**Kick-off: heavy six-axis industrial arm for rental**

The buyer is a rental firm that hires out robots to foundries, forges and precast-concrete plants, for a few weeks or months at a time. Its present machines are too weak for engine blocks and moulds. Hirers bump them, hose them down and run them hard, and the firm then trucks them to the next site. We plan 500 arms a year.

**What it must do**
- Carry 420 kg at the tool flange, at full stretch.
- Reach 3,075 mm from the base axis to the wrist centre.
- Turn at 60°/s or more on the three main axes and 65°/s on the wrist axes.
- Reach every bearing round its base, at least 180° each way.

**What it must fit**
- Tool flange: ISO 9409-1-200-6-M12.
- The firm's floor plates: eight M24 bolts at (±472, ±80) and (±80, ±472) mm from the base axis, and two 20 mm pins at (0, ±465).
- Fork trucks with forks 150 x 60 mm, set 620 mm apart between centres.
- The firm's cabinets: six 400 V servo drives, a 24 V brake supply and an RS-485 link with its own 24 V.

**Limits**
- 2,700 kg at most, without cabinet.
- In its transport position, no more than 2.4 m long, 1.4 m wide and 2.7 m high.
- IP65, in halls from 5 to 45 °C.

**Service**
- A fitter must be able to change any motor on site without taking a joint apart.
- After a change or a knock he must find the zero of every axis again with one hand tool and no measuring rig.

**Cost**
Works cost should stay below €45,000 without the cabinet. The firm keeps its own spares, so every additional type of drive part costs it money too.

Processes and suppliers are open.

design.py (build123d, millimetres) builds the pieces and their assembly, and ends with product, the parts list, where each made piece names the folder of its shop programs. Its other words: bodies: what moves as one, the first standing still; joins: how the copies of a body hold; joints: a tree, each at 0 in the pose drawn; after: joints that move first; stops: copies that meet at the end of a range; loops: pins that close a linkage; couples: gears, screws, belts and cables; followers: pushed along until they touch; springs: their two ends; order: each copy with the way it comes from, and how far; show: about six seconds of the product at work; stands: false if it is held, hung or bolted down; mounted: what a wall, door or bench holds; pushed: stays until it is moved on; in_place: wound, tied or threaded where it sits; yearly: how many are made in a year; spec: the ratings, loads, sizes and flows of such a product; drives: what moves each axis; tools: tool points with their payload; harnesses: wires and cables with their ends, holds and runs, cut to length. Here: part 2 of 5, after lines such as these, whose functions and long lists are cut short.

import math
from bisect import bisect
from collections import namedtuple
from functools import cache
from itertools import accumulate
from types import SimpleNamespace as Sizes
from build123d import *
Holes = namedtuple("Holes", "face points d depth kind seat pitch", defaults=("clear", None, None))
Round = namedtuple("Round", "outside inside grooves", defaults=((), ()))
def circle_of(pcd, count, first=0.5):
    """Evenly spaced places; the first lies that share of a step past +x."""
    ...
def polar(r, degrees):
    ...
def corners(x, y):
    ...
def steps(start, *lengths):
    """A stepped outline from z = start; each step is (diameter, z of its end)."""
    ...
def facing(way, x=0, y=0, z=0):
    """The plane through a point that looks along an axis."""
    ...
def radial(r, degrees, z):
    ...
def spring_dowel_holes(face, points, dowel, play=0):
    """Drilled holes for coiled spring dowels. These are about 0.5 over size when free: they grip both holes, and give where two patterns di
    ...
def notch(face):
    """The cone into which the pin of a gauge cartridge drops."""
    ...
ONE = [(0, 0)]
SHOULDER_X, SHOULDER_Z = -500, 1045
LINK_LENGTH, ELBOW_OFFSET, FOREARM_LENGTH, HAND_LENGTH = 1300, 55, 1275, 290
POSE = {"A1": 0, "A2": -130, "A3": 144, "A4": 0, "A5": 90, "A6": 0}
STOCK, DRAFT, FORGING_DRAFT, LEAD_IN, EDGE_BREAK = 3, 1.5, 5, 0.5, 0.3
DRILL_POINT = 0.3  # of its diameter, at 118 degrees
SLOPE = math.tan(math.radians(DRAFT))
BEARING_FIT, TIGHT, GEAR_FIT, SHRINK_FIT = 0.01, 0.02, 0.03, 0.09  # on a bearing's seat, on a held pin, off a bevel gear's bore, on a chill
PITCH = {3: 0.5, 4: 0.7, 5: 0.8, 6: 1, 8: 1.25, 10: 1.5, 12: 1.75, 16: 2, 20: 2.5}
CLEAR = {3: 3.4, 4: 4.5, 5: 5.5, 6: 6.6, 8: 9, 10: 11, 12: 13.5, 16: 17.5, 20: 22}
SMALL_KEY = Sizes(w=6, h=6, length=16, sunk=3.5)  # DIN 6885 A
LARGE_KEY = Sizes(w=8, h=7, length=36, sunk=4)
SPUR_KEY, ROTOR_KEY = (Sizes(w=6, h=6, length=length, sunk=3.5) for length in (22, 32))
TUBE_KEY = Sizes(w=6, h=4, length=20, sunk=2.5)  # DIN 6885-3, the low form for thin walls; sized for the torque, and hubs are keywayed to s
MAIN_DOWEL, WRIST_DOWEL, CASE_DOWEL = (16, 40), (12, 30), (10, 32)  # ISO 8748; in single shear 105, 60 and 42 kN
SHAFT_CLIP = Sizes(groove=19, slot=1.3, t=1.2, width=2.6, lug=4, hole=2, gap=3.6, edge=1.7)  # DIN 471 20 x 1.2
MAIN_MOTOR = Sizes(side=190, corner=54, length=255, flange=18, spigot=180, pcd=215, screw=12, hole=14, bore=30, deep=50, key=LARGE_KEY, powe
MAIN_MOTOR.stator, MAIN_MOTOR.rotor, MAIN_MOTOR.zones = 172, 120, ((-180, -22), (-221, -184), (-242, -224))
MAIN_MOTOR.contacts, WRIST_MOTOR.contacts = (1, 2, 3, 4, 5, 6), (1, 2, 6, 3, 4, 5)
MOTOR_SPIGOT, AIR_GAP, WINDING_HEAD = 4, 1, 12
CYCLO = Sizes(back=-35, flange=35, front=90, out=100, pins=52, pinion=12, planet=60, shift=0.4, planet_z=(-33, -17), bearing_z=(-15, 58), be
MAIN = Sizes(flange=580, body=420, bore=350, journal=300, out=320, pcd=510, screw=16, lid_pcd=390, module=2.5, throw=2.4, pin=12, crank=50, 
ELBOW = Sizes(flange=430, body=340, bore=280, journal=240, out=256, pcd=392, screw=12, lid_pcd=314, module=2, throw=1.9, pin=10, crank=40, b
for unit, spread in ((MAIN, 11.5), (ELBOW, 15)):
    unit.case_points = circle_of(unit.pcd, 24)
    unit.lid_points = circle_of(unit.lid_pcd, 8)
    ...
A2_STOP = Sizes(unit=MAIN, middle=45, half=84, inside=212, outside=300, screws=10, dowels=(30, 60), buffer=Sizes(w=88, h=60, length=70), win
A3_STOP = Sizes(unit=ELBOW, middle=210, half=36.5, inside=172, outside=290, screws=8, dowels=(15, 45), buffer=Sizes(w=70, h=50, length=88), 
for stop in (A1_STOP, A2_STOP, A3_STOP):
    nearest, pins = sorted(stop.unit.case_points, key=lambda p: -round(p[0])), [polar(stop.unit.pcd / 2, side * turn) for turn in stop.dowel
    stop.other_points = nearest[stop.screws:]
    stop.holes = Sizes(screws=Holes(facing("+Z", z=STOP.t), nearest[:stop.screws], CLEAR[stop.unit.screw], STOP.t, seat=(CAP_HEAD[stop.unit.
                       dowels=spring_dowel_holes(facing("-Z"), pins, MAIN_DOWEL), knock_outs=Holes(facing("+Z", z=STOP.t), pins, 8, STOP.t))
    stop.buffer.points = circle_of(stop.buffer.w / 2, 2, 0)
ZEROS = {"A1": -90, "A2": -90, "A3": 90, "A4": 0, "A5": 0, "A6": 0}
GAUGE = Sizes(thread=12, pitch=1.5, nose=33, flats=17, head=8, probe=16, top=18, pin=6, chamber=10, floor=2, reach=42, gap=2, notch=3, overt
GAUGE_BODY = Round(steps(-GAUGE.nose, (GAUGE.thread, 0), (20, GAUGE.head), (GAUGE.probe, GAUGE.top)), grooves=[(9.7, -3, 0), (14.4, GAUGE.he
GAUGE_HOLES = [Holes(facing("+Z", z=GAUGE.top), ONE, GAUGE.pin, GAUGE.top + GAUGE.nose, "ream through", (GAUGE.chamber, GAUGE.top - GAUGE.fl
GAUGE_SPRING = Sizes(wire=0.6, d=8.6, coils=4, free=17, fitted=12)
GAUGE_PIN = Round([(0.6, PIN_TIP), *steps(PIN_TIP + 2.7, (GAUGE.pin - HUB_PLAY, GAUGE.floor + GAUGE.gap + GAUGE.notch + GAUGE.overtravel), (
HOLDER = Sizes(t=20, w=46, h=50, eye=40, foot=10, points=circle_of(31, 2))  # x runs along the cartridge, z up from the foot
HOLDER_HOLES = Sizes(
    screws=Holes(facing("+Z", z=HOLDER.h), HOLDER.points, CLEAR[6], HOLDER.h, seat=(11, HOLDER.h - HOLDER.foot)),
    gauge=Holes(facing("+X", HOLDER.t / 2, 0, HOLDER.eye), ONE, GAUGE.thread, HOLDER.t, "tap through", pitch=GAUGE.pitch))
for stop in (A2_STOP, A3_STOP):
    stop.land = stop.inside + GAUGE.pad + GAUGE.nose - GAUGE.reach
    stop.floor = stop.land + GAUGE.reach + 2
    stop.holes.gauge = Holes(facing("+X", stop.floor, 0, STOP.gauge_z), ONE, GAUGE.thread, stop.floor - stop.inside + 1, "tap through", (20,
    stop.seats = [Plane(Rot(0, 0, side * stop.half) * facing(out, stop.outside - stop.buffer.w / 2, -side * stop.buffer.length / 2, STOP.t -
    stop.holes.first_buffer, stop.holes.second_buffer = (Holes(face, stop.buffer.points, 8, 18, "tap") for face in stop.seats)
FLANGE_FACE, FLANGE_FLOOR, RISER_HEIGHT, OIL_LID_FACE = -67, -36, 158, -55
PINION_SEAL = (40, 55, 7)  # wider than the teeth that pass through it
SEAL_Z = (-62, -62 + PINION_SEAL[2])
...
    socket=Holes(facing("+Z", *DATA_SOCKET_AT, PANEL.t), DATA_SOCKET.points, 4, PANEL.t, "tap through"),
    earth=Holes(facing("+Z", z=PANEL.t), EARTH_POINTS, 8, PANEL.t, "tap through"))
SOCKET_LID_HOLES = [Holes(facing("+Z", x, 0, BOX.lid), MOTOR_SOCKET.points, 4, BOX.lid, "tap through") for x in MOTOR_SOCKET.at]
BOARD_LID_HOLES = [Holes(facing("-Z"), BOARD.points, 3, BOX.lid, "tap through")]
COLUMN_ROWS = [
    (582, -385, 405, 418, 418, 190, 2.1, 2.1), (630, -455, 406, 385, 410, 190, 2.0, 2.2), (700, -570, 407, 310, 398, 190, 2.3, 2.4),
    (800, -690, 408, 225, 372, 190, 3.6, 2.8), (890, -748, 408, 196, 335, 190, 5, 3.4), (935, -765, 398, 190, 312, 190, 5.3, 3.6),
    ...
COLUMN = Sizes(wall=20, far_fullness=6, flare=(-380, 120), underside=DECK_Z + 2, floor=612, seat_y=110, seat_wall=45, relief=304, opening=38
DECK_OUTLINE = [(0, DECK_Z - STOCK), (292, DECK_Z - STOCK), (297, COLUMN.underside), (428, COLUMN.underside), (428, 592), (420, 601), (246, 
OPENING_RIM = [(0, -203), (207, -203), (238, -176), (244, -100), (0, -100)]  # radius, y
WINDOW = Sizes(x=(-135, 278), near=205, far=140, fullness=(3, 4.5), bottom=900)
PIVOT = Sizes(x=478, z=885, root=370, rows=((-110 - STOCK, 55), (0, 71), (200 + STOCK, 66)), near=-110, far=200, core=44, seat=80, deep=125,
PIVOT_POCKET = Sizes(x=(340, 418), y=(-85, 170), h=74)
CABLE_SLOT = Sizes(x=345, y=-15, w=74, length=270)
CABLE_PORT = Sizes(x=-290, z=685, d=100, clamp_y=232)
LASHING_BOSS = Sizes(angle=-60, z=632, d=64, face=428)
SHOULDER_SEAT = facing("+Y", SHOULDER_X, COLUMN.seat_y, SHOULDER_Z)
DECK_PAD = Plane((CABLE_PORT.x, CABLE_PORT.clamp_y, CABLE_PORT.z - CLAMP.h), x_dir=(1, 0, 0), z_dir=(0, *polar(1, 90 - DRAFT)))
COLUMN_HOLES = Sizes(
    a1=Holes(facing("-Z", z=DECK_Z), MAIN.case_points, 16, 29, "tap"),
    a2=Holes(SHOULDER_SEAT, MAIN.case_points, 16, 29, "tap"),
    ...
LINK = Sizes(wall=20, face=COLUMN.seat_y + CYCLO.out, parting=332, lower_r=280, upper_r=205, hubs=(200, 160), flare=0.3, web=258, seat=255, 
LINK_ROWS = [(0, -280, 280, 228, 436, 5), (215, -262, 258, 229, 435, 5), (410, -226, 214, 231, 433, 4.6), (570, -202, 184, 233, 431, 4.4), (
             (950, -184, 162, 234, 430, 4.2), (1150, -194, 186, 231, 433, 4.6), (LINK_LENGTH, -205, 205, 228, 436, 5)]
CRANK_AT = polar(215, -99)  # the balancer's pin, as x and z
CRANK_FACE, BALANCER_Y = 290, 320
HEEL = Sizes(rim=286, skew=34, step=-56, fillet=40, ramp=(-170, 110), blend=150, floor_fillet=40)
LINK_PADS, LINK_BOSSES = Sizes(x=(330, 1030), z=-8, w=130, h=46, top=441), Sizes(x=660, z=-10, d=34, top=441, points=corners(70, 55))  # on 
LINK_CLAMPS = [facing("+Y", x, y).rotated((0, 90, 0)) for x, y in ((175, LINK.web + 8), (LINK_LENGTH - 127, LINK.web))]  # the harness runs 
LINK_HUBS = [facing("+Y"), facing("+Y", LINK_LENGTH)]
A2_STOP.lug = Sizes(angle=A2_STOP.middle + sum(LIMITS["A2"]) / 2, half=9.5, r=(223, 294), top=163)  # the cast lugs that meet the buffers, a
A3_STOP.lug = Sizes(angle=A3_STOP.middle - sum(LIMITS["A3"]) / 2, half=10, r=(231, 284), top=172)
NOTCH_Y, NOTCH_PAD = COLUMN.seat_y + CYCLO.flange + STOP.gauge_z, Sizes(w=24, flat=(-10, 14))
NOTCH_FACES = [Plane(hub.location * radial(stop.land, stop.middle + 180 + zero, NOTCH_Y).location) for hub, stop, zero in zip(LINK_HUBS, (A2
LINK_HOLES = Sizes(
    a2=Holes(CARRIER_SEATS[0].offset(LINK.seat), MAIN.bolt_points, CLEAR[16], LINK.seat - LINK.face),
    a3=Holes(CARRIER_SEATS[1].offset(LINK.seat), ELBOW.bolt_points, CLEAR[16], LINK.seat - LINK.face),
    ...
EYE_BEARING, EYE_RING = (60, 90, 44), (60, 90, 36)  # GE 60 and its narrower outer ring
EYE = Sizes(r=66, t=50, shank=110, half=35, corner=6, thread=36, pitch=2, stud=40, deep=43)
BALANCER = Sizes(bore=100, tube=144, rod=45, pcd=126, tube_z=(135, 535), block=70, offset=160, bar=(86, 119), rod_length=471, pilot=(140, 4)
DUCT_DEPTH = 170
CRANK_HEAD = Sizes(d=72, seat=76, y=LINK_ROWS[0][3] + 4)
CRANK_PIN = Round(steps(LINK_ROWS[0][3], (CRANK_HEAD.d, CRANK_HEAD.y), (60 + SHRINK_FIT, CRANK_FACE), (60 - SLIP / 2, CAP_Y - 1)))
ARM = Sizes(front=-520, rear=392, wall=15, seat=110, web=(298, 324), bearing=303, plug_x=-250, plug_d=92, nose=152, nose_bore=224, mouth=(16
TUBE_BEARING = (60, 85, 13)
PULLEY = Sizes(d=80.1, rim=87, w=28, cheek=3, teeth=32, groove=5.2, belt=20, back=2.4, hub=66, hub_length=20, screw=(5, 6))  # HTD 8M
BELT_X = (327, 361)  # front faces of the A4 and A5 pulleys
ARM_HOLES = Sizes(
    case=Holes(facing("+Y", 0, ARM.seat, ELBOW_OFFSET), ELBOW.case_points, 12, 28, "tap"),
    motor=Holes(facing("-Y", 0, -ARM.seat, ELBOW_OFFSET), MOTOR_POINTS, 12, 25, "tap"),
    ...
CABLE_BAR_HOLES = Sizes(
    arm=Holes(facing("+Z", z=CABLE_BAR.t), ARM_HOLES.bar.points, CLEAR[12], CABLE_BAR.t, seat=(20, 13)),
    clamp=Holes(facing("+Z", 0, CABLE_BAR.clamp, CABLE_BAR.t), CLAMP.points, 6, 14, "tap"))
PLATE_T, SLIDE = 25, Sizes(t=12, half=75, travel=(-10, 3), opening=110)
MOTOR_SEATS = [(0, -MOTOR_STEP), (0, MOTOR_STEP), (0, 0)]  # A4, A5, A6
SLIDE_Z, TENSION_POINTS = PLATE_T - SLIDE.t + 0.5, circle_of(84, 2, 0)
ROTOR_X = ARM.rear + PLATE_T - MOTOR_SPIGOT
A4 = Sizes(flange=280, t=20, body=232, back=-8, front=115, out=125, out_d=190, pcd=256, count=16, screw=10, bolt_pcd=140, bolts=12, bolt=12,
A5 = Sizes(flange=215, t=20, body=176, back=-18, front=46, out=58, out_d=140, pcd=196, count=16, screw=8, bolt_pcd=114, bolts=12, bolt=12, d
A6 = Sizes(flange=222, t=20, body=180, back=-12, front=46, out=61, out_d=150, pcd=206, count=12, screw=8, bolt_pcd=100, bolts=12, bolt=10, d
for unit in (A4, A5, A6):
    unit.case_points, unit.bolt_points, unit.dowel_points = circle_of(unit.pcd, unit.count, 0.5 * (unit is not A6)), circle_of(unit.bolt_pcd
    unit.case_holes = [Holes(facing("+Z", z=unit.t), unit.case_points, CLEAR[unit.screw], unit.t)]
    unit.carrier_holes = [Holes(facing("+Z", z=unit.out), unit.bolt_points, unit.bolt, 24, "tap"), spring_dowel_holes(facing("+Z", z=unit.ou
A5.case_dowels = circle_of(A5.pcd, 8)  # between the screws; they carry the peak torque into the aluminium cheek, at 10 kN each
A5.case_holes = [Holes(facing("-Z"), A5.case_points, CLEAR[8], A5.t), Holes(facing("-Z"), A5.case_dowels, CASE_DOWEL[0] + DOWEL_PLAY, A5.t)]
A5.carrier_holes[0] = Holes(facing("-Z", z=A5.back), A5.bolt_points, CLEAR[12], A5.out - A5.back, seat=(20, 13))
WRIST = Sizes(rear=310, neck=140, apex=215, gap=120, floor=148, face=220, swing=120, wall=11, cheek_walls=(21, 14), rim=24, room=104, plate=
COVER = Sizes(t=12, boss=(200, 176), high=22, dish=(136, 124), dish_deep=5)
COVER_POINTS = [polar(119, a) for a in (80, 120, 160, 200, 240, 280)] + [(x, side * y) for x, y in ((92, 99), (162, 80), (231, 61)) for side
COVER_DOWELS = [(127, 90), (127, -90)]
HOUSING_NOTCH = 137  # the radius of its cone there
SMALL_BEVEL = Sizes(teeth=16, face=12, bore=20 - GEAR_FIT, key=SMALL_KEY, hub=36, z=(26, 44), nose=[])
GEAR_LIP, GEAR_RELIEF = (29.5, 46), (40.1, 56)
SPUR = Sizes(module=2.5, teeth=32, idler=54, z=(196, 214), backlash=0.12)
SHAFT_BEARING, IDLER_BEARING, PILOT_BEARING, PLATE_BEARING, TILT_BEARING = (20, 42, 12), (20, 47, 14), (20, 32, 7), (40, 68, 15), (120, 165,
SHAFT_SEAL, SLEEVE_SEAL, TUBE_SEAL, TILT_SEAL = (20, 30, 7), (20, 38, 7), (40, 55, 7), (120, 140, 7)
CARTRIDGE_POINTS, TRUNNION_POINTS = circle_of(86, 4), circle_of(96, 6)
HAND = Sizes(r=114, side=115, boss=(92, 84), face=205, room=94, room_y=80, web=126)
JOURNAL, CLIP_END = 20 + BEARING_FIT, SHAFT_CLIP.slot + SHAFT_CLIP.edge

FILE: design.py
SMALL_BEVEL_KEY_Z, LARGE_BEVEL_KEY_Z, SPUR_KEY_Z = 35, 57.7, 202
IDLER_SEAT, IDLER_WASHER = COVER.t - 0.5, (10.5, 30, 2.5)  # a screw draws the pin's collar against the cover
IDLER_PIN = Round(steps(SPUR.z[0] - CLIP_END, (JOURNAL, SPUR.z[0] + 14), (26, SPUR.z[1] + 1), (44, WRIST.face), (20 + 2 * TIGHT, WRIST.face + IDLER_SEAT - 0.5)), grooves=[(SHAFT_CLIP.groove, SPUR.z[0] - SHAFT_CLIP.slot, SPUR.z[0])])
IDLER_PIN_HOLES = [Holes(facing("+Z", z=IDLER_PIN.outside[-1][1]), ONE, 10, 20, "tap")]
PLATE_HUB = (68, WRIST.rear - 1)
BEARING_PLATE = Round(steps(WRIST.plate, (A4.body + 2 * TIGHT, WRIST.rear + A4.back), PLATE_HUB), steps(WRIST.plate, (PLATE_BEARING[1] - TIGHT, WRIST.plate + PLATE_BEARING[2]), (TUBE_SEAL[1], PLATE_HUB[1])))
# The plate's bearing locates both inner shafts: its outer ring lies between a shoulder and a screwed retainer, its inner ring between the gear's hub and a circlip.
RETAINER = Sizes(bore=62, t=3, points=circle_of(84, 4))
RETAINER.outline = [(x, y, 11) for x, y in RETAINER.points]
BEARING_PLATE_HOLES = [Holes(facing("-Z", z=WRIST.plate), RETAINER.points, 5, 11, "tap")]
# A ball bearing steadies the A5 tube in the front of the A4 tube, and a needle bearing the A6 shaft at half length: the three shafts first whirl at 4,200 rpm.
# Each runs at 3,020 rpm at most, and at 5,950 against its neighbour.
MIDDLE_BEARING, STEADY_BEARING, GEAR_SHIM = (40, 52, 7), (20.05, 26, 20), (20.1, 23.8, GEAR_LIP[1] - SMALL_BEVEL.z[1])
MIDDLE_Z, STEADY_Z, SHAFT_LEAD_IN = 520, 950, (0.5, 2)
# The end bearing takes the pull of the A5 belt. It is pressed onto the tube's end, up to a shoulder, and floats in the motor plate as the arm warms
END_BEARING, END_Z = (35, 62, 14), FOREARM_LENGTH + ARM.rear + 3
END_JOURNAL, END_SEAT = END_BEARING[0] + BEARING_FIT, Sizes(d=END_BEARING[1] + BEARING_FIT, top=PLATE_T - MOTOR_SPIGOT - 1)
A4_TUBE = Sizes(d=TUBE_BEARING[0] + BEARING_FIT, bore=51, journal=None, z=(375, FOREARM_LENGTH + BELT_X[1] - 3), keys=[(400, TUBE_KEY), (FOREARM_LENGTH + BELT_X[0] + PULLEY.w / 2, TUBE_KEY)], holes=[])
TUBE_CLIP_Z = WRIST.plate + PLATE_BEARING[2] + 1.15  # the wire lies in the ring's chamfer; behind it the A5 tube is g6, and floats in its bearings as the arm warms
A5_TUBE = Sizes(d=40 - TIGHT, bore=29.6, journal=40 + BEARING_FIT, z=(WRIST.apex + GEAR_LIP[1], END_Z + END_BEARING[2]), keys=[(WRIST.apex + LARGE_BEVEL_KEY_Z, TUBE_KEY), (FOREARM_LENGTH + BELT_X[1] + PULLEY.w / 2, TUBE_KEY)])
A6_SHAFT = Sizes(d=JOURNAL, bore=0, journal=None, z=(WRIST.apex + SMALL_BEVEL.z[0], FOREARM_LENGTH + ROTOR_X + 34), keys=[(WRIST.apex + SMALL_BEVEL_KEY_Z, SMALL_KEY), (FOREARM_LENGTH + ROTOR_X + 15, ROTOR_KEY)], seats=[], holes=[])
SHAFT_SEAL_Z = A5_TUBE.z[0] + PILOT_BEARING[2] + 1 + SHAFT_SEAL[2]
A4_TUBE.seats = [(MIDDLE_BEARING[1] - BEARING_FIT, A4_TUBE.z[0], MIDDLE_Z + MIDDLE_BEARING[2])]
A5_TUBE.seats = [(PILOT_BEARING[1], A5_TUBE.z[0], A5_TUBE.z[0] + PILOT_BEARING[2]), (SHAFT_SEAL[1], A5_TUBE.z[0] + PILOT_BEARING[2], SHAFT_SEAL_Z)]
A5_TUBE.holes = [Holes(radial(A5_TUBE.d / 2, 0, STEADY_Z + STEADY_BEARING[2] / 2), ONE, 3, 6)]  # retaining compound for the steady goes in here
A5_TUBE.holes += [Holes(facing("-Z", z=A5_TUBE.z[0]), ONE, PILOT_BEARING[1] - 0.5, PILOT_BEARING[2] - 0.1, "blind")]  # the drill's point leads the seal in
INNER_STEADY = Round(steps(-5, (A5_TUBE.bore - 0.2, STEADY_BEARING[2] + 5)), steps(-5, (STEADY_BEARING[1] - TIGHT, STEADY_BEARING[2]), (23, STEADY_BEARING[2] + 5)))
CHEEKS = [facing(way, y=side * WRIST.face) for way, side in (("-Y", -1), ("+Y", 1))]
WRIST_HOLES = Sizes(
    case=Holes(facing("+X", WRIST.rear), A4.case_points, 10, 23, "tap"),
    tilt=Holes(facing("-Y", y=-WRIST.floor), A5.case_points, 8, 18, "tap"),
    tilt_dowels=spring_dowel_holes(facing("-Y", y=-WRIST.floor), A5.case_dowels, CASE_DOWEL),
    near_cartridge=Holes(facing("-Y", WRIST.apex, -WRIST.floor), CARTRIDGE_POINTS, 6, 15, "tap"),
    far_cartridge=Holes(facing("+Y", WRIST.apex, WRIST.floor), CARTRIDGE_POINTS, 6, 15, "tap"),
    near_cover=Holes(CHEEKS[0], COVER_POINTS, 6, 17, "tap"), far_cover=Holes(CHEEKS[1], COVER_POINTS, 6, 17, "tap"),
    near_dowels=Holes(CHEEKS[0], COVER_DOWELS, 6, 11, "ream"), far_dowels=Holes(CHEEKS[1], COVER_DOWELS, 6, 11, "ream"),
    a4_holder=Holes(facing("+X", WRIST.rear, HOUSING_NOTCH + GAUGE.reach - HOLDER.t / 2), HOLDER.points, 6, 12, "tap"),
    a5_holder=Holes(facing("-X", -WRIST.flat, HAND.r + GAUGE.pad + GAUGE.reach - HOLDER.t / 2), HOLDER.points, 6, 12, "tap"),
    plug=Holes(facing("-Z", 252, 0, -WRIST.neck), ONE, 16, 19, "tap through", pitch=1.5))
COVER_HOLES = Sizes(
    screws=Holes(facing("+Z", z=COVER.t), COVER_POINTS, CLEAR[6], COVER.t, seat=(11, 6)),
    dowels=Holes(facing("-Z"), COVER_DOWELS, 6.03, COVER.t, "ream through"),
    pin=Holes(facing("-Z", WRIST.apex / 2), ONE, 20, COVER.t + 3, "ream through"),
    washer=Holes(facing("+Z", WRIST.apex / 2, 0, COVER.high), ONE, 20, 0, seat=(IDLER_WASHER[1] + 2, COVER.high - IDLER_SEAT)),
    plug=Holes(facing("+Z", 185, 0, COVER.t), ONE, 16, COVER.t, "tap through", pitch=1.5))
FLANGE_HUB = Sizes(d=180, z=(253, 272), notch=260)
STRAP = Sizes(w=25, z=(166, 270), r=FLANGE_HUB.d / 2 + GAUGE.reach - HOLDER.t, angle=135, points=[(176, 0), (196, 0)])  # carries the cartridge of A6; its x is the hand's z
STRAP_HOLES = Sizes(
    screws=Holes(facing("+Z", z=HOLDER.t), STRAP.points, CLEAR[6], HOLDER.t, seat=(11, HOLDER.t - HOLDER.foot)),
    gauge=Holes(facing("+Z", FLANGE_HUB.notch, 0, HOLDER.t), ONE, GAUGE.thread, HOLDER.t, "tap through", pitch=GAUGE.pitch))
HAND_HOLES = Sizes(
    case=Holes(facing("+Z", z=HAND.face), A6.case_points, 8, 18, "tap"),
    cartridge=Holes(facing("+Z", z=WRIST.floor), CARTRIDGE_POINTS, 6, 15, "tap"),
    carrier=Holes(facing("-Y", y=5 - HAND.side), A5.bolt_points, 12, 20, "tap"),
    trunnion=Holes(facing("+Y", y=HAND.side), TRUNNION_POINTS, 8, 19, "tap"),
    dowels=spring_dowel_holes(facing("-Y", y=5 - HAND.side), A5.dowel_points, WRIST_DOWEL),
    plug=Holes(radial(HAND.r, 0, 20), ONE, 16, 21, "tap through", pitch=1.5),
    notch=notch(radial(HAND.r + GAUGE.pad, 90, WRIST.flat + HOLDER.eye)),
    strap=Holes(radial(STRAP.r, STRAP.angle, 0), STRAP.points, 6, 14, "tap"))
TOOL_FLANGE = Round(steps(FLANGE_HUB.z[0], (FLANGE_HUB.d, FLANGE_HUB.z[1]), (250, HAND_LENGTH)), steps(FLANGE_HUB.z[0], (A6.out_d, HAND.face + A6.out), (44, HAND_LENGTH - 6), (125, HAND_LENGTH)))  # ISO 9409-1-200-6-M12
TOOL_FLANGE_HOLES = [Holes(facing("+Z", z=HAND_LENGTH - 6), A6.bolt_points, CLEAR[10], 18, seat=(18, 10)),
                     Holes(facing("+Z", z=HAND_LENGTH), circle_of(200, 6), 12, 18, "tap through"), Holes(facing("+Z", z=HAND_LENGTH), [(100, 0)], 12, 18, "ream through"),
                     Holes(facing("-Z", z=HAND.face + A6.out), A6.dowel_points, WRIST_DOWEL[0], 18), notch(radial(FLANGE_HUB.d / 2, STRAP.angle - ZEROS["A6"], FLANGE_HUB.notch))]

# Where the links lie
ALONG_X, TO_FAR, TO_NEAR = (facing(way).location for way in ("+X", "+Y", "-Y"))
AT_LINK = Pos(SHOULDER_X, 0, SHOULDER_Z) * Rot(0, -180 - POSE["A2"], 0)
AT_ARM = AT_LINK * Pos(LINK_LENGTH, 0, 0) * Rot(0, 180 - POSE["A3"], 0) * Pos(0, 0, -ELBOW_OFFSET)
AT_WRIST = AT_ARM * Pos(-FOREARM_LENGTH, 0, 0)
AT_HAND = AT_WRIST * Rot(0, -90 - POSE["A5"], 0)
AT_SHAFTS = AT_WRIST * ALONG_X
AT_A1, AT_A2, AT_A3 = facing("-Z", z=DECK_Z).location, SHOULDER_SEAT.location, AT_ARM * ARM_HOLES.case.face.location
AT_A4, AT_A5, AT_A6 = AT_SHAFTS * Pos(0, 0, WRIST.rear), AT_WRIST * TO_FAR * Pos(0, 0, -WRIST.floor - A5.t), AT_HAND * Pos(0, 0, HAND.face)
MOTOR_FACES = (FLANGE_FACE - RISER_HEIGHT, FLANGE_FACE, -2 * ARM.seat)
AT_MAIN_ROTORS = [at * Pos(0, 0, z) for at, z in zip((AT_A1, AT_A2, AT_A3), MOTOR_FACES)]
AT_MAIN_MOTORS = [at * Rot(0, 0, turn) for at, turn in zip(AT_MAIN_ROTORS, (180, 90, 0))]
AT_PLATE = AT_ARM * ARM_HOLES.plate.face.location
AT_SLIDES = [AT_PLATE * Pos(x, y, SLIDE_Z) * Rot(0, 0, turn) for (x, y), turn in zip(MOTOR_SEATS, (180, 0))]
AT_WRIST_MOTORS = [AT_PLATE * Pos(x, y, SLIDE_Z + SLIDE.t if y else PLATE_T) * Rot(180, 0, 0) for x, y in MOTOR_SEATS]
AT_TUBES = AT_SHAFTS * Rot(0, 0, -90)
AT_TILT_SHAFT = AT_WRIST * Pos(WRIST.apex, 0, 0) * TO_NEAR
AT_CROSS_SHAFTS = [AT_WRIST * Pos(WRIST.apex, 0, 0) * TO_FAR, AT_WRIST * TO_FAR, AT_HAND]
AT_CARTRIDGES = [AT_TILT_SHAFT, AT_CROSS_SHAFTS[0], AT_HAND]
AT_IDLERS = [AT_WRIST * Pos(WRIST.apex / 2, 0, 0) * side for side in (TO_NEAR, TO_FAR)]
AT_COVERS = [AT_WRIST * cheek.location for cheek in CHEEKS]
AT_BAR = AT_ARM * ARM_HOLES.bar.face.location
AT_PANEL = BASE_HOLES.panel.face.location
AT_BOXES = [AT_PANEL * Pos(*box.at, PANEL.t) for box in (MOTOR_BOX, BOARD_BOX)]
AT_LIDS = [at * Pos(0, 0, BOX.deep) for at in AT_BOXES]
AT_BOARD = AT_LIDS[1] * Rot(0, 180, 0) * Pos(0, 0, BOARD.stand)
AT_PIVOT, AT_CRANK = Pos(PIVOT.x, 0, PIVOT.z) * TO_FAR, AT_LINK * Pos(CRANK_AT[0], 0, CRANK_AT[1]) * TO_FAR
REAR_EYE, ROD_EYE = ((at * Pos(0, 0, BALANCER_Y)).position for at in (AT_PIVOT, AT_CRANK))
AT_BALANCER = Plane(REAR_EYE, x_dir=Vector(0, 1, 0).cross(ROD_EYE - REAR_EYE), z_dir=ROD_EYE - REAR_EYE).location
AT_MANIFOLD = AT_BALANCER * Pos(0, 0, BALANCER.tube_z[1])
AT_ROD = AT_BALANCER * Pos(0, 0, (ROD_EYE - REAR_EYE).length - EYE.shank - BALANCER.rod_length)
AT_CLAMPS = [*(h.face.location for h in (BASE_HOLES.clamp, COLUMN_HOLES.under, COLUMN_HOLES.floor, COLUMN_HOLES.deck)),
             *(AT_LINK * face.location for face in LINK_CLAMPS), AT_BAR * CABLE_BAR_HOLES.clamp.face.location]


# Features

def spin(points, on=Plane.XY, mode=Mode.ADD):
    """Revolves an outline of (radius, height) about the normal of a plane."""
    with BuildSketch(Plane(on.origin, x_dir=on.x_dir, z_dir=-on.y_dir)) as outline:
        Polygon(*points, align=None)
    revolve(outline.sketch, Axis(on.origin, on.z_dir), mode=mode)


def disc(d, z0, z1, on=Plane.XY, mode=Mode.ADD, bore=0):
    spin([(bore / 2, z0), (d / 2, z0), (d / 2, z1), (bore / 2, z1)], on, mode)


def boss(d, z0, z1, on, mode=Mode.ADD):
    """A cast boss: d across at z1, and wider by its draft at z0."""
    spin([(0, z0), (d / 2 + abs(z1 - z0) * math.tan(math.radians(2 * DRAFT)), z0), (d / 2, z1), (0, z1)], on, mode)


def seat(d, depth, on, above=10):
    """A bored seat with a lead-in at its mouth."""
    spin([(0, -depth), (d / 2, -depth), (d / 2, -LEAD_IN), (d / 2 + LEAD_IN, 0), (d / 2 + LEAD_IN, above), (0, above)], on, Mode.SUBTRACT)


def flat(on, x0, x1, width):
    """A flat milled on a round wall."""
    add(Solid.make_box(x1 - x0, width, 20, Plane(on.location * Pos(x0, -width / 2))), mode=Mode.SUBTRACT)


def chamfered(shape):
    """The closed outline of a turned piece as (radius, z), with a lead-in at each square outer corner."""
    inside = shape.inside or [(0, shape.outside[0][1]), (0, shape.outside[-1][1])]
    points = [Vector(d / 2, z) for d, z in (*shape.outside, *inside[::-1])]
    outline = []
    for a, p, b in zip(points[-1:] + points, points, points[1:] + points[:1]):
        u, v = (p - a).normalized(), (b - p).normalized()
        square = p.X > 0 and u.cross(v).Z > 0.99 and min((p - a).length, (b - p).length) > 2 * LEAD_IN
        outline += [p - u * LEAD_IN, p + v * LEAD_IN] if square else [p]
    return [(p.X, p.Y) for p in outline]


def listed(holes):
    return list(vars(holes).values()) if isinstance(holes, Sizes) else list(holes)


def pilot(h):
    """Diameter and depth of the drilled hole under a thread or reamed seat."""
    if h.kind in ("clear", "blind"):
        return h.d, h.depth
    if h.kind.startswith("ream"):
        return round(h.d) - 0.25, h.depth + 3 * (h.kind == "ream")
    pitch = h.pitch or PITCH[h.d]
    return h.d - pitch, {"tap": h.depth + 3 * pitch, "tap through": h.depth, "duct": DUCT_DEPTH}[h.kind]


def drill(holes):
    """Cuts sets of holes; threads are plain, at their major diameter."""
    cutters = []
    for h in listed(holes):
        (core, deep), (wide, sunk) = pilot(h), h.seat or (h.d, 0)
        outline = steps(1 + 2 * (h.kind == "blind"), *[(wide, -sunk)] * bool(sunk), *[(h.d, -h.depth)] * bool(h.depth), *[(core, -deep)] * (deep > h.depth))
        tip = max(deep, sunk) + DRILL_POINT * core * (h.kind in ("blind", "ream home"))
        wire = Wire.make_polygon([(d / 2, 0, z) for d, z in [(0, outline[0][1]), *outline, (0, -tip)]])
        cutter = Solid.revolve(Face(wire), 360, Axis.Z)
        cutters += [cutter.moved(h.face.location * Pos(x, y)) for x, y in h.points]
    if cutters:
        add(cutters, mode=Mode.SUBTRACT)


def tangents(circles):
    """The straight stretches of a band laid anticlockwise round circles (x, y, r)."""
    lines = []
    for (x0, y0, r0), (x1, y1, r1) in zip(circles, circles[1:] + circles[:1]):
        turn = math.atan2(y1 - y0, x1 - x0) - math.acos((r0 - r1) / math.hypot(x1 - x0, y1 - y0))
        lines.append(((x0 + r0 * math.cos(turn), y0 + r0 * math.sin(turn)), (x1 + r1 * math.cos(turn), y1 + r1 * math.sin(turn))))
    return lines


def hull(circles, on=Plane.XY, grow=0):
    """The face inside such a band."""
    lines = [(Vector(a), Vector(b)) for a, b in tangents([(x, y, r + grow) for x, y, r in circles])]
    edges = [e for (a, b), (c, _) in zip(lines, lines[1:] + lines[:1]) for e in (Edge.make_line(a, b), Edge.make_tangent_arc(b, b - a, c))]
    return on * Face(Wire(edges))


def oblong(w, h, r, x=0, y=0):
    return [(x + u, y + v, r) for u, v in corners(w / 2 - r, h / 2 - r)]


def drafted(circles, on, z0, z1, mode=Mode.ADD, draft=DRAFT):
    """A cast or forged block with that outline at z1, wider by its draft at z0."""
    loft([hull(circles, on.offset(z0), abs(z1 - z0) * math.tan(math.radians(draft))), hull(circles, on.offset(z1))], ruled=True, mode=mode)


def keyseat(d, z, key=SMALL_KEY):
    with BuildSketch(Plane((round(d) / 2 - key.sunk, 0, z), x_dir=(0, 0, 1), z_dir=(1, 0, 0))) as slot:
        SlotOverall(key.length, key.w)
    extrude(slot.sketch, key.h, mode=Mode.SUBTRACT)


def keyway_top(d, key=SMALL_KEY):
    return round(d) / 2 + key.h - key.sunk + 0.3


def keyway(d, z0, z1, key=SMALL_KEY):
    with BuildSketch(Plane.XY.offset(z0)) as slot:
        Rectangle(keyway_top(d, key), key.w, align=(Align.MIN, Align.CENTER))
    extrude(slot.sketch, z1 - z0, mode=Mode.SUBTRACT)


def half_tooth(r, module, teeth, shift=0, backlash=0):
    """Half the angle, in degrees, that a 20 degree involute tooth covers at radius r."""
    pressure = math.radians(20)
    at_r = math.acos(min(module * teeth / 2 * math.cos(pressure) / r, 1))
    return math.degrees((math.pi / 2 + 2 * shift * math.tan(pressure) - backlash / module) / teeth + math.tan(pressure) - pressure - math.tan(at_r) + at_r)


def tip_diameter(module, teeth, shift=0):
    return module * (teeth + 2 + 2 * shift)


def cut_teeth(module, teeth, z0, z1, shift=0, backlash=SPUR.backlash, first=0.5):
    """Cuts the gaps of a spur gear; a tooth points along +x unless first is 0."""
    root, beyond = module * (teeth / 2 - 1.25 + shift), tip_diameter(module, teeth, shift) / 2 + 0.1
    start = max(root, module * teeth / 2 * math.cos(math.radians(20)))
    radii = [root] + [start + (beyond - start) * (k / 5) ** 1.5 for k in range(6)]
    right, left = ([Vector(*polar(r, side * (180 / teeth - half_tooth(r, module, teeth, shift, backlash))), z0) for r in radii] for side in (-1, 1))
    peak = Vector(beyond + module, 0, z0)
    edges = [Edge.make_three_point_arc(left[0], (root, 0, z0), right[0])]
    for flank in (right, left):
        edges += [Edge.make_line(*flank[:2])] if start > root else []
        edges += [Edge.make_spline(flank[1:]), Edge.make_line(flank[-1], peak)]
    gap = Solid.extrude(Face(Wire(edges)), (0, 0, z1 - z0))
    add([gap.rotate(Axis.Z, 360 * (k + first) / teeth) for k in range(teeth)], mode=Mode.SUBTRACT)


def turned(shape, holes=(), keys=()):
    """A turned piece with its holes and keyseats (diameter, z, key)."""
    with BuildPart() as piece:
        spin(chamfered(shape))
        for d, z0, z1 in shape.grooves:
            disc(d + 20, z0, z1, mode=Mode.SUBTRACT, bore=d)
        drill(holes)
        for key in keys:
            keyseat(*key)
    return piece.part


def lug(radii, middle, half, corner=6):
    """The outline of a stop lug whose flanks point at the axis."""
    return [(*polar(r, middle + side * (half - math.degrees(math.asin(corner / r)))), corner) for side in (-1, 1) for r in radii[::-side]]


def resolver_nets(k):
    """Excitation, sine, cosine and winding temperature of motor k, pair by pair."""
    return "EXC", "GND", f"SIN{k}_P", f"SIN{k}_N", f"COS{k}_P", f"COS{k}_N", f"TEMP{k}", "GND"


# Sculpted castings: all part along y

def half_section(place, a0, a1, depth, fullness, slope, count=16):
    """Half an outline from a1 to a0 on the parting, depth(a) deep. Fullness 2 is an ellipse, 6 nearly square; the sides lean in by slope."""
    middle, half = (a0 + a1) / 2, (a1 - a0) / 2
    lean = min(slope * abs(depth(middle)), 0.5 * half)
    fine = []
    for k in range(401):
        turn, power = k * math.pi / 400, 2 / fullness[k < 200]
        rise = math.sin(turn) ** power if 0 < k < 400 else 0
        a = middle + (half - lean * rise) * math.copysign(abs(math.cos(turn)) ** power, math.cos(turn))
        fine.append(place(a, depth(a) * rise))
    run = [0, *accumulate((q - p).length for p, q in zip(fine, fine[1:]))]
    spots = [(bisect(run, s := run[-1] * k / count) - 1, s) for k in range(1, count)]
    points = [fine[0], *(fine[i] + (fine[i + 1] - fine[i]) * ((s - run[i]) / (run[i + 1] - run[i])) for i, s in spots), fine[-1]]
    ways = [(place(-lean, way * depth(middle)) - place(0, 0)).normalized() * (run[-1] / count) for way in (1, -1)]
    return Edge.make_spline(points, ways, parameters=list(range(count + 1)), scale=False)


def strips(curve, count, step=2):
    """Such a half outline in short stretches, for a large surface."""
    path = curve.geom_adaptor()
    return [Edge.make_spline([Vector(path.Value(k + i)) for i in range(step + 1)], [Vector(path.DN(k + i, 1)) for i in (0, step)], parameters=list(range(step + 1)), scale=False) for k in range(0, count, step)]


def even(rows, count):
    """Rows at even steps, on curves that pass through the given ones and never overshoot them."""
    gaps = [math.hypot(b[0] - a[0], max(abs(v - u) for u, v in zip(a[1:5], b[1:5]))) for a, b in zip(rows, rows[1:])]
    rates = [[(v - u) / h for u, v in zip(a, b)] for a, b, h in zip(rows, rows[1:], gaps)]
    slopes = [rates[0], *([2 * p * q / (p + q) if p * q > 0 else 0 for p, q in zip(a, b)] for a, b in zip(rates, rates[1:])), rates[-1]]
    out = []
    for i in range(count):
        s, k = i * sum(gaps) / (count - 1), 0
        while k < len(gaps) - 1 and s > gaps[k]:
            s, k = s - gaps[k], k + 1
        t, h = s / gaps[k], gaps[k]
        out.append([(1 + 2 * t) * (1 - t) ** 2 * a + t * (1 - t) ** 2 * h * p + t * t * (3 - 2 * t) * b + t * t * (t - 1) * h * q for a, b, p, q in zip(rows[k], rows[k + 1], slopes[k], slopes[k + 1])])
    return out


def sculpt(rows, section, count=28):
    """A smooth solid through rows; where its outline runs steeply across them, the sections lean more, to keep the draft."""
    rows = even(rows, count)
    near = [(rows[max(k - 1, 0)], rows[min(k + 1, count - 1)]) for k in range(count)]
    steep = [min(math.hypot(1, max(abs(b[1] - a[1]), abs(b[2] - a[2])) / (b[0] - a[0])), 2.2) for a, b in near]
    return Solid.make_loft([section(*row, SLOPE * s) for row, s in zip(rows, steep)])


def beam_section(x, z0, z1, y0, y1, fullness, slope):
    return Wire([half_section(lambda z, y: Vector(x, (y0 + y1) / 2 + y, z), z0, z1, lambda z: side * (y1 - y0) / 2, (fullness, fullness), slope) for side in (-1, 1)])


def column_outline(z, x0, x1, shoulder, belly, far, front, rear):
    def near(x):
        t = min(max((x - COLUMN.flare[0]) / (COLUMN.flare[1] - COLUMN.flare[0]), 0), 1)
        return -shoulder - (belly - shoulder) * t * t * (3 - 2 * t)
    place, slope = lambda x, y: Vector(x, y, z), math.tan(math.radians(2 * DRAFT))
    halves = (near, (front, rear)), (lambda x: far, (COLUMN.far_fullness,) * 2)
    return [strips(half_section(place, x0, x1, depth, fullness, slope, 20), 20) for depth, fullness in halves]


def column_section(*row):
    return Wire(sum(column_outline(*row[:-1]), []))


def column_core(rows, count=18):
    # The cored inside, in flat facets
    rings = [[edge @ 0 for edge in near] + [edge @ 1 for edge in far[::-1]] for near, far in (column_outline(*row) for row in even(rows, count))]
    facets = [three for low, high in zip(rings, rings[1:]) for k in range(len(low)) for three in ((low[k - 1], low[k], high[k]), (low[k - 1], high[k], high[k - 1]))]
    return Solid(Shell([Face(Wire.make_polygon(points)) for points in (rings[0][::-1], rings[-1], *facets)]))


def link_rows(wall=0):
    """The link arm's sections with a round hub at each end, or those of its hollow."""
    rows = [(x, z0 + wall, z1 - wall, y0 + wall, y1 - wall, n) for x, z0, z1, y0, y1, n in LINK_ROWS]
    if wall:
        return rows

    def hub(row, way):
        x, _, r, y0, y1, n = row
        return [(x + way * polar(r, a)[0], -polar(r, a)[1], polar(r, a)[1], y0 + thin, y1 - thin, n) for a, thin in ((75, 0), (60, 0), (46, 1), (34, 4), (24, 12), (15, 32), (7, 70))]
    return hub(rows[0], -1)[::-1] + rows + hub(rows[-1], 1)


# Base

@cache
def base_skin():
    with BuildPart() as skin:
        spin(BASE_OUTLINE)
        drafted(oblong(2 * BASE.flat - 26, 2 * BASE.flat - 26, 20), Plane.XY, -STOCK, BASE.top + 20, Mode.INTERSECT)
        for turn in range(0, 360, 90):  # pockets for the floor bolts
            drafted(oblong(200, BASE.pocket_w, 25, BASE.pocket_r + 100), Plane.XY.rotated((0, 0, turn)), BASE.ledge + 5, BASE.pocket_z, Mode.SUBTRACT)
        drafted(oblong(FRAME.rear + STOCK - FRAME.front, FRAME.w, 6, (FRAME.rear + STOCK + FRAME.front) / 2), Plane.XY, BASE.pocket_z - 10, FRAME.top)
        boss(POST.pad, -10, STOCK, BASE_HOLES.post.face)
        for side in (1, -1):  # the ribs of the A1 stop
            for outline, top in ((RIB.outline, RIB.top), (RIB.web, RING.z[0] - 6)):
                drafted([(x, side * y, r) for x, y, r in outline[::side]], Plane.XY.rotated((0, 0, side * RIB.angle)), BASE.shelf - 10, top)
        add(base_room(), mode=Mode.SUBTRACT)
    return skin.part


def base_room():
    with BuildPart() as room:
        spin(BASE_ROOM)
        for side in (-1, 1):  # walls round the fork slots
            extrude(hull(oblong(400, 400, 30, side * (BASE.room_w / 2 + 200), FORK_SLOT.z - FORK_SLOT.h / 2 - BASE.wall + 200), facing("+X")), BASE.flat, both=True, mode=Mode.SUBTRACT)
        for turn in range(0, 360, 90):  # and round the bolt pockets
            extrude(hull(oblong(200, BASE.pocket_w, 25, BASE.pocket_r + 100), Plane.XY.rotated((0, 0, turn)), BASE.wall), BASE.ledge, both=True, mode=Mode.SUBTRACT)
        drafted(oblong(56, BASE.room_w - 16, 15, (FRAME.front + FRAME.rear) / 2), Plane.XY, -STOCK, FRAME.window_z[0] - 20)
    return room.part


def base_passages():
    """The two fork slots, and the window behind the connector panel."""
    low, high = FRAME.window_z
    slots = [Solid.extrude(hull(oblong(FORK_SLOT.w, FORK_SLOT.h, FORK_SLOT.r, side * FORK_SLOT.y, FORK_SLOT.z), facing("+X", -BASE.flat)), (2 * BASE.flat, 0, 0)) for side in (-1, 1)]
    return slots + [Solid.extrude(hull(oblong(FRAME.window_w, high - low, 15, 0, (low + high) / 2), facing("+X", FRAME.front - 30)), (160, 0, 0))]


def make_base():
    with BuildPart() as base:
        add(base_skin())
        add(base_passages(), mode=Mode.SUBTRACT)
        disc(1100, -10, 0, mode=Mode.SUBTRACT)
        disc(420, BASE.top, BASE.top + 10, mode=Mode.SUBTRACT)
        disc(POST.pad + 10, 0, 10, BASE_HOLES.post.face, Mode.SUBTRACT)
        neck = RING.neck / 2
        spin([(neck, RING.z[0]), (neck + 20, RING.z[0]), (neck + 20, BASE.top), (neck - 1, BASE.top), (neck, BASE.top - 1)], mode=Mode.SUBTRACT)
        seat(MAIN.out, CYCLO.pilot, facing("+Z", z=BASE.top))
        with Locations((FRAME.rear, 0, FRAME.foot)):
            Box(40, FRAME.w + 40, FRAME.top, align=(Align.MIN, Align.CENTER, Align.MIN), mode=Mode.SUBTRACT)
        drill(listed(BASE_HOLES) + BAND_TAPS)
    return base.part


def ring_casting():
    low, high, bore = RING.z[0] - STOCK, RING.z[1] + STOCK, (RING.neck + RING.play) / 2 - STOCK
    lean = SLOPE * (high - low)
    with BuildPart() as casting:
        spin([(bore - lean, low), (RING.d / 2, low), (RING.d / 2 - lean, high), (bore, high)])
        drafted(lug(RING.lug_r, 180, RING.lug), Plane.XY, low, RING.top)
        drafted(oblong(*RING.pocket), Plane.XY, RING.top, RING.z[0] + 28, Mode.SUBTRACT)
    return casting.part


def make_trailing_ring():
    """Its foot, its bore and the land under the reducer's case are machined."""
    with BuildPart() as collar:
        add(ring_casting())
        split(bisect_by=Plane.XY.offset(RING.z[0]))
        disc(RING.neck + RING.play, RING.z[0], RING.top, mode=Mode.SUBTRACT)
        disc(RING.land, RING.z[1], RING.top, mode=Mode.SUBTRACT)
        drill(RING_HOLES)
    return collar.part


def rolled(r, t, start, end, bottom, top):
    with BuildSketch(Plane.XZ.rotated((0, 0, start))) as edge:
        with Locations((r, bottom)):
            Rectangle(t, top - bottom, align=Align.MIN)
    revolve(edge.sketch, Axis.Z, end - start)

def band(side):
    """Half of the guard round the A1 cable loop, notched for the connector frame."""
    with BuildPart() as sheet:
        for start, bottom in ((BAND.gap, BAND.notch_z), (BAND.notch, BASE.ledge)):
            rolled(BAND.r, BAND.t, start, 180 - BAND.gap, bottom, BAND.top)
        drill([Holes(radial(BAND.r + BAND.t, a, BAND.screw_z), ONE, 7, 2 * BAND.t) for a in BAND.screws])
        if side < 0:
            mirror(about=Plane.XZ, mode=Mode.REPLACE)
    return sheet.part


def make_band_strip():
    with BuildPart() as sheet:
        rolled(BAND.r + BAND.t, STRIP.t, *STRIP.ends, BASE.ledge, BAND.notch_z)
        drill([Holes(radial(BAND.r + BAND.t + STRIP.t, a, BAND.screw_z), ONE, 7, 2 * STRIP.t) for a in STRIP.screws])
    return sheet.part


def make_side_cover():
    with BuildPart() as sheet:
        extrude(hull(oblong(SIDE_COVER.w, SIDE_COVER.h, 5)), SIDE_COVER.t)
        drill([Holes(facing("+Z", z=SIDE_COVER.t), SIDE_COVER.points, 7, SIDE_COVER.t)])
    return sheet.part


def make_far_band():
    return band(1)


def make_near_band():
    return band(-1)


def make_gauge_post():
    return turned(GAUGE_POST, GAUGE_POST_HOLES)


def make_gauge_cartridge():
    with BuildPart() as body:
        add(turned(GAUGE_BODY, GAUGE_HOLES))
        with BuildSketch():
            Circle(GAUGE.flats)
            RegularPolygon(GAUGE.flats / 2, 6, major_radius=False, mode=Mode.SUBTRACT)
        extrude(amount=GAUGE.head, mode=Mode.SUBTRACT)
    return body.part


def make_gauge_pin():
    return turned(GAUGE_PIN)


def make_gauge_spring():
    with BuildPart() as coil:
        disc(GAUGE_SPRING.d, 0, GAUGE_SPRING.fitted, bore=GAUGE_SPRING.d - 2 * GAUGE_SPRING.wire)
    return coil.part


def make_gauge_holder():
    with BuildPart() as block:
        Box(HOLDER.t, HOLDER.w, HOLDER.h, align=(Align.CENTER, Align.CENTER, Align.MIN))
        drill(HOLDER_HOLES)
    return block.part


def make_gauge_strap():
    with BuildPart() as bar:
        with Locations((STRAP.z[0], 0, 0)):
            Box(STRAP.z[1] - STRAP.z[0], STRAP.w, HOLDER.t, align=(Align.MIN, Align.CENTER, Align.MIN))
        drill(STRAP_HOLES)
    return bar.part


def make_connector_panel():
    with BuildPart() as panel:
        extrude(hull(oblong(PANEL.w, PANEL.h, 6)), PANEL.t)
        disc(DATA_SOCKET.tail + 1, 0, PANEL.t, facing("+Z", *DATA_SOCKET_AT), Mode.SUBTRACT)
        drill(listed(PANEL_HOLES) + [gland.holes for gland in GLANDS])
    return panel.part


def cord_track(box, width):
    """A band along the middle of a box's rim, inside its screws."""
    return hull(box.room, grow=(BOX.wall + width) / 2) - hull(box.room, grow=(BOX.wall - width) / 2)


def box_frame(box):
    with BuildPart() as frame:
        drafted(oblong(BOX.w, box.h, BOX.r), Plane.XY, 0, BOX.deep)
        extrude(hull(box.room), BOX.deep, mode=Mode.SUBTRACT)
        for z in (0, BOX.deep - BOX.groove_deep):
            extrude(Pos(0, 0, z) * cord_track(box, BOX.groove), BOX.groove_deep, mode=Mode.SUBTRACT)
        drill([Holes(facing("+Z", z=BOX.deep), box.points, CLEAR[5], BOX.deep)])
    return frame.part


def make_connector_box():
    return box_frame(MOTOR_BOX)


def make_board_box():
    return box_frame(BOARD_BOX)


def socket_cutouts():
    return [oblong(MOTOR_SOCKET.cut_w, MOTOR_SOCKET.cut_h, 2, x) for x in MOTOR_SOCKET.at]


def box_lid(box, holes, cutouts=()):
    with BuildPart() as lid:
        extrude(hull(oblong(BOX.w, box.h, BOX.r)), BOX.lid)
        for cutout in cutouts:
            extrude(hull(cutout), BOX.lid, mode=Mode.SUBTRACT)
        drill([Holes(facing("+Z", z=BOX.lid), box.points, CLEAR[5], BOX.lid), *holes])
    return lid.part


def make_socket_lid():
    return box_lid(MOTOR_BOX, [*SOCKET_LID_HOLES, LID_EARTH], socket_cutouts())


def make_board_lid():
    return box_lid(BOARD_BOX, BOARD_LID_HOLES)


def make_resolver_board():
    with BuildPart() as board:
        Box(BOARD.w, BOARD.h, BOARD.t, align=(Align.CENTER, Align.CENTER, Align.MIN))
        drill([Holes(facing("+Z", z=BOARD.t), BOARD.points, 3.2, BOARD.t)])
    return board.part


# Column

SHOULDER_AXIS, PIVOT_AXIS = facing("+Y", SHOULDER_X, 0, SHOULDER_Z), facing("+Y", PIVOT.x, 0, PIVOT.z)


@cache
def column_skin():
    with BuildPart() as skin:
        add(sculpt(COLUMN_ROWS, column_section, 40))
        spin(DECK_OUTLINE)
        spin(OPENING_RIM, SHOULDER_AXIS)
        loft([hull([(0, 0, r), (PIVOT.root - PIVOT.x, 0, r - 8)], PIVOT_AXIS.offset(y)) for y, r in PIVOT.rows], ruled=True)
        x0, x1, high = PIVOT.pad  # the flat pad on top of the pivot's barrel
        loft([hull(oblong(x1 - x0 - abs(y) / 10, 30, 4, (x0 + x1) / 2, 15 - r - high), PIVOT_AXIS.offset(0.92 * y)) for y, r in PIVOT.rows], ruled=True)
        pad = DECK_PAD.location * facing("+Y", z=-30).location
        loft([hull(oblong(w, 60, 4), Plane(pad).offset(y)) for w, y in ((CLAMP.w + 16, -80), (CLAMP.w + 8, 20))], ruled=True)
        spin([(0, -30), (LASHING_BOSS.d / 2 + 12, -30), (LASHING_BOSS.d / 2 - 10, 0), (0, 0)], COLUMN_HOLES.lashing.face)
    return skin.part


def column_window(top):
    """The upright opening through which the A1 motor is lowered."""
    place = lambda x, y: Vector(x, y, WINDOW.bottom)
    halves = [half_section(place, *WINDOW.x, lambda x: deep, (n, n), 0.04) for deep, n in zip((-WINDOW.near, WINDOW.far), WINDOW.fullness)]
    return Solid.extrude(Face(Wire(halves)), (0, 0, top - WINDOW.bottom))


@cache
def column_room():
    wall = COLUMN.wall
    rows = [(z - wall * (z > 900), x0 + 1.5 * wall, x1 - wall, shoulder - wall * (1.4 if z < 850 else 1), belly - wall, far - wall, *full) for z, x0, x1, shoulder, belly, far, *full in COLUMN_ROWS[:-1]]
    with BuildPart() as room:
        add(column_core(rows))
        disc(1200, DECK_Z, COLUMN.floor, mode=Mode.SUBTRACT)
        disc(2 * (COLUMN.relief + wall), -COLUMN.seat_wall, 120, SHOULDER_SEAT, Mode.SUBTRACT)
        (x0, x1), (y0, y1) = PIVOT_POCKET.x, PIVOT_POCKET.y
        extrude(hull(oblong(x1 - x0, PIVOT_POCKET.h, 20), facing("+Y", (x0 + x1) / 2, y0, PIVOT.z)), y1 - y0)
    return room.part


def column_openings():
    """Cored openings: motor window, shoulder opening, the two reducer bores, cable slot, cable port and the pivot's hole."""
    def rod(d, on, z0, z1):
        return Solid.make_cylinder(d / 2, z1 - z0, on.offset(z0))
    slot = hull([(CABLE_SLOT.x, CABLE_SLOT.y + way * (CABLE_SLOT.length - CABLE_SLOT.w) / 2, CABLE_SLOT.w / 2) for way in (-1, 1)], facing("+Z", z=DECK_Z - 20))
    return [column_window(1230), rod(COLUMN.opening, SHOULDER_AXIS, -260, -100), rod(MAIN.body - 2 * STOCK, SHOULDER_SEAT, -60, 20), rod(MAIN.body - 2 * STOCK, Plane.XY, DECK_Z - 20, DECK_Z - FLANGE_FACE + 11),
            Solid.extrude(slot, (0, 0, 65)), rod(CABLE_PORT.d, facing("+Y", CABLE_PORT.x, 0, CABLE_PORT.z), 130, 205), rod(PIVOT.core, PIVOT_AXIS, PIVOT.near - 20, PIVOT.far + 20)]


def shoulder_relief():
    """The cast step that clears the flange of the A2 reducer."""
    return Solid.make_cone(COLUMN.relief, COLUMN.relief + 4, 100, SHOULDER_SEAT.offset(STOCK))


def make_column():
    with BuildPart() as column:
        add(column_skin())
        add(column_room(), mode=Mode.SUBTRACT)
        for opening in (shoulder_relief(), *column_openings()):
            add(opening, mode=Mode.SUBTRACT)
        disc(620, DECK_Z - 10, DECK_Z, mode=Mode.SUBTRACT)
        seat(MAIN.body, 38, COLUMN_HOLES.a1.face)
        disc(MAIN.flange + 10, 0, 10, SHOULDER_SEAT, Mode.SUBTRACT)
        seat(MAIN.body, 38, SHOULDER_SEAT)
        flat(COLUMN_HOLES.holder.face, -12, 20, 200)
        disc(PIVOT.seat + 14, PIVOT.far, PIVOT.far + 10, PIVOT_AXIS, Mode.SUBTRACT)
        disc(74, PIVOT.near - 10, PIVOT.near, PIVOT_AXIS, Mode.SUBTRACT)
        seat(PIVOT.seat, PIVOT.deep, PIVOT_AXIS.offset(PIVOT.far))
        drill(COLUMN_HOLES)
    return column.part


def make_motor_flange():
    return turned(MOTOR_FLANGE, MOTOR_FLANGE_HOLES)


def make_motor_riser():
    return turned(RISER, RISER_HOLES)


def make_oil_lid():
    return turned(OIL_LID, OIL_LID_HOLES)


def pinion_blank(unit, motor_face):
    """Shank for the motor's hollow shaft, journal for the lip seal with the cone that opens its lip, neck for the hob, teeth."""
    mouth, neck, (z0, z1) = motor_face + MOTOR_SPIGOT, SEAL_Z[1] + 2.5, CYCLO.planet_z
    outside = [*steps(mouth - MAIN_MOTOR.deep + 2, (MAIN_MOTOR.bore, mouth), (PINION_SEAL[0], SEAL_Z[1])), (PINION_SEAL[0] - 3, neck), *steps(neck, (tip_diameter(unit.module, CYCLO.pinion, CYCLO.shift), z1 + 1))]
    return Round(list(dict.fromkeys(outside)), grooves=[(10 * unit.module, neck, z0 - 0.5)])


def pinion(unit, motor_face):
    with BuildPart() as shaft:
        add(turned(pinion_blank(unit, motor_face)))
        cut_teeth(unit.module, CYCLO.pinion, CYCLO.planet_z[0] - 2, CYCLO.planet_z[1] + 2, CYCLO.shift)
        keyseat(MAIN_MOTOR.bore, motor_face + MOTOR_SPIGOT - MAIN_MOTOR.deep / 2, LARGE_KEY)
    return shaft.part


def make_a1_pinion():
    return pinion(MAIN, MOTOR_FACES[0])


def make_a2_pinion():
    return pinion(MAIN, MOTOR_FACES[1])


def make_a3_pinion():
    return pinion(ELBOW, MOTOR_FACES[2])


# Link arm

CRANK_AXIS = facing("+Y", CRANK_AT[0], 0, CRANK_AT[1])
CRANK_HEAD_SEAT = facing("-Y", CRANK_AT[0], CRANK_HEAD.y, CRANK_AT[1])
LINK_PLUG_SEAT = facing("-Y", LINK.plug_x, 231)
LINK_RIM = LINK.face - CYCLO.pilot


@cache
def link_skin():
    with BuildPart() as skin:
        add(sculpt(link_rows(), beam_section, 46))
        for hub, r, stop in zip(LINK_HUBS, LINK.hubs, (A2_STOP, A3_STOP)):
            spin([(0, LINK_RIM - STOCK), (r, LINK_RIM - STOCK), (r + LINK.flare * (LINK.web + 10 + STOCK - LINK_RIM), LINK.web + 10), (0, LINK.web + 10)], hub)
            boss(2 * stop.unit.bolt_r[1] - 44, LINK_RIM - 10, LINK.dish, hub, Mode.SUBTRACT)
            drafted(lug(stop.lug.r, stop.lug.angle, stop.lug.half), hub, LINK.web - 10, stop.lug.top)
        for face in NOTCH_FACES:
            drafted(oblong(20, NOTCH_PAD.w, 3, STOCK - 10), Plane(face.origin, x_dir=face.z_dir, z_dir=face.x_dir), LINK.web - 10 - NOTCH_Y, LINK_RIM - STOCK - NOTCH_Y)
        boss(98, LINK.web + 30, CRANK_PIN.outside[0][1], CRANK_AXIS)
        boss(LINK.plug_d + 24, -15, 0, LINK_PLUG_SEAT)
        for x in LINK_PADS.x:
            drafted(oblong(LINK_PADS.w, LINK_PADS.h, 12), facing("+Y", x, LINK_PADS.top, LINK_PADS.z), -16, 0, draft=15)
        for x, y in LINK_BOSSES.points:
            boss(LINK_BOSSES.d, -22, 0, Plane(LINK_HOLES.bosses.face.location * Pos(x, y)))
    return skin.part


def heel_room(top):
    """What is open over the lower hub: the step for the balancer's rod, the ramp of the walls, and the pocket over the bolt ring."""
    reach = LINK.lower_r + 30
    with BuildPart() as room:
        for skew, (foot, head), radius in ((HEEL.skew, (HEEL.step, HEEL.step), HEEL.fillet), (0, HEEL.ramp, HEEL.blend)):
            with BuildSketch(Plane.XY.rotated((0, -skew, 0))) as side:
                Polygon((-2 * reach, HEEL.rim), (foot, HEEL.rim), (head, top), (-2 * reach, top), align=None)
                fillet(side.vertices().sort_by_distance((foot, HEEL.rim, 0))[0], radius)
            extrude(amount=2 * reach, both=True)
        disc(2 * reach, 0, top, LINK_HUBS[0], Mode.INTERSECT)
        with BuildSketch() as pocket:
            Polygon((0, LINK.web), (LINK.lower_pocket, LINK.web), (LINK.lower_pocket, top), (0, top), align=None)
            fillet(pocket.vertices().sort_by_distance((LINK.lower_pocket, LINK.web, 0))[0], HEEL.floor_fillet)
        revolve(axis=Axis.Y)
    return room.part


@cache
def link_room():
    """The hollow of the beam, the pockets over both bolt rings, and the step in which the balancer's rod swings."""
    top, (rear, front, end) = LINK.top + 34, LINK.hollow
    with BuildPart() as room:
        add(sculpt(link_rows(LINK.wall), beam_section, 16))
        with BuildSketch(Plane.XZ):  # it ends sooner on the side of the balancer's step
            Polygon((rear, -300), (end, -300), (end, 300), (front, 300), (front, 0), (rear, 0), align=None)
        extrude(amount=-top, mode=Mode.INTERSECT)
        for hub, stop in zip(LINK_HUBS, (A2_STOP, A3_STOP)):  # the wall is thicker under each lug
            disc(210, 0, LINK.web + 1, Plane(hub.location * Pos(*polar(sum(stop.lug.r) / 2, stop.lug.angle))), Mode.SUBTRACT)
        for hub, r, way in zip(LINK_HUBS, (LINK.lower_pocket, LINK.upper_pocket), (1, -1)):  # a wall round each pocket, with a window for the core and the harness
            disc(2 * (r + LINK.wall), 0, top, hub, Mode.SUBTRACT)
            extrude(hull(oblong(144, 130, 40), facing("+X", hub.origin.X + way * r, LINK.parting)), 40, both=True)
        add(heel_room(top))
        boss(104, LINK.web - 1, CRANK_FACE + STOCK, CRANK_AXIS, Mode.SUBTRACT)
        disc(EYE_BEARING[0] - 2 * STOCK, LINK_RIM - 20, CRANK_FACE + 10, CRANK_AXIS)
        disc(2 * LINK.upper_pocket, LINK.web, top, LINK_HUBS[1])
        disc(LINK.plug_d, -40, 10, LINK_PLUG_SEAT)
        extrude(hull(oblong(CLAMP.w + 4, CLAMP.t + 4, 6), LINK_CLAMPS[0]), -12, mode=Mode.SUBTRACT)
    return room.part


def make_link_arm():
    with BuildPart() as link:
        add(link_skin())
        add(link_room(), mode=Mode.SUBTRACT)
        for x, r, unit in zip((0, LINK_LENGTH), LINK.hubs, (MAIN, ELBOW)):
            disc(2 * r + 22, 0, 10, facing("-Y", x, LINK_RIM), Mode.SUBTRACT)
            seat(unit.out, CYCLO.pilot, facing("-Y", x, LINK_RIM))
            disc(2 * unit.bolt_r[0] + 36, 0, 10, facing("+Y", x, LINK.seat), Mode.SUBTRACT, 2 * unit.bolt_r[1] - 36)
        for face in NOTCH_FACES:
            flat(face, *NOTCH_PAD.flat, 2 * NOTCH_PAD.w)
        disc(120, CRANK_FACE, CRANK_FACE + 10, CRANK_AXIS, Mode.SUBTRACT)
        disc(CRANK_HEAD.seat, 0, CRANK_HEAD.y - LINK_RIM + 1, CRANK_HEAD_SEAT, Mode.SUBTRACT)
        for mouth in (CRANK_HEAD_SEAT, CRANK_AXIS.offset(CRANK_FACE)):
            seat(EYE_BEARING[0], CRANK_FACE - CRANK_HEAD.y, mouth)
        drill(LINK_HOLES)
    return link.part
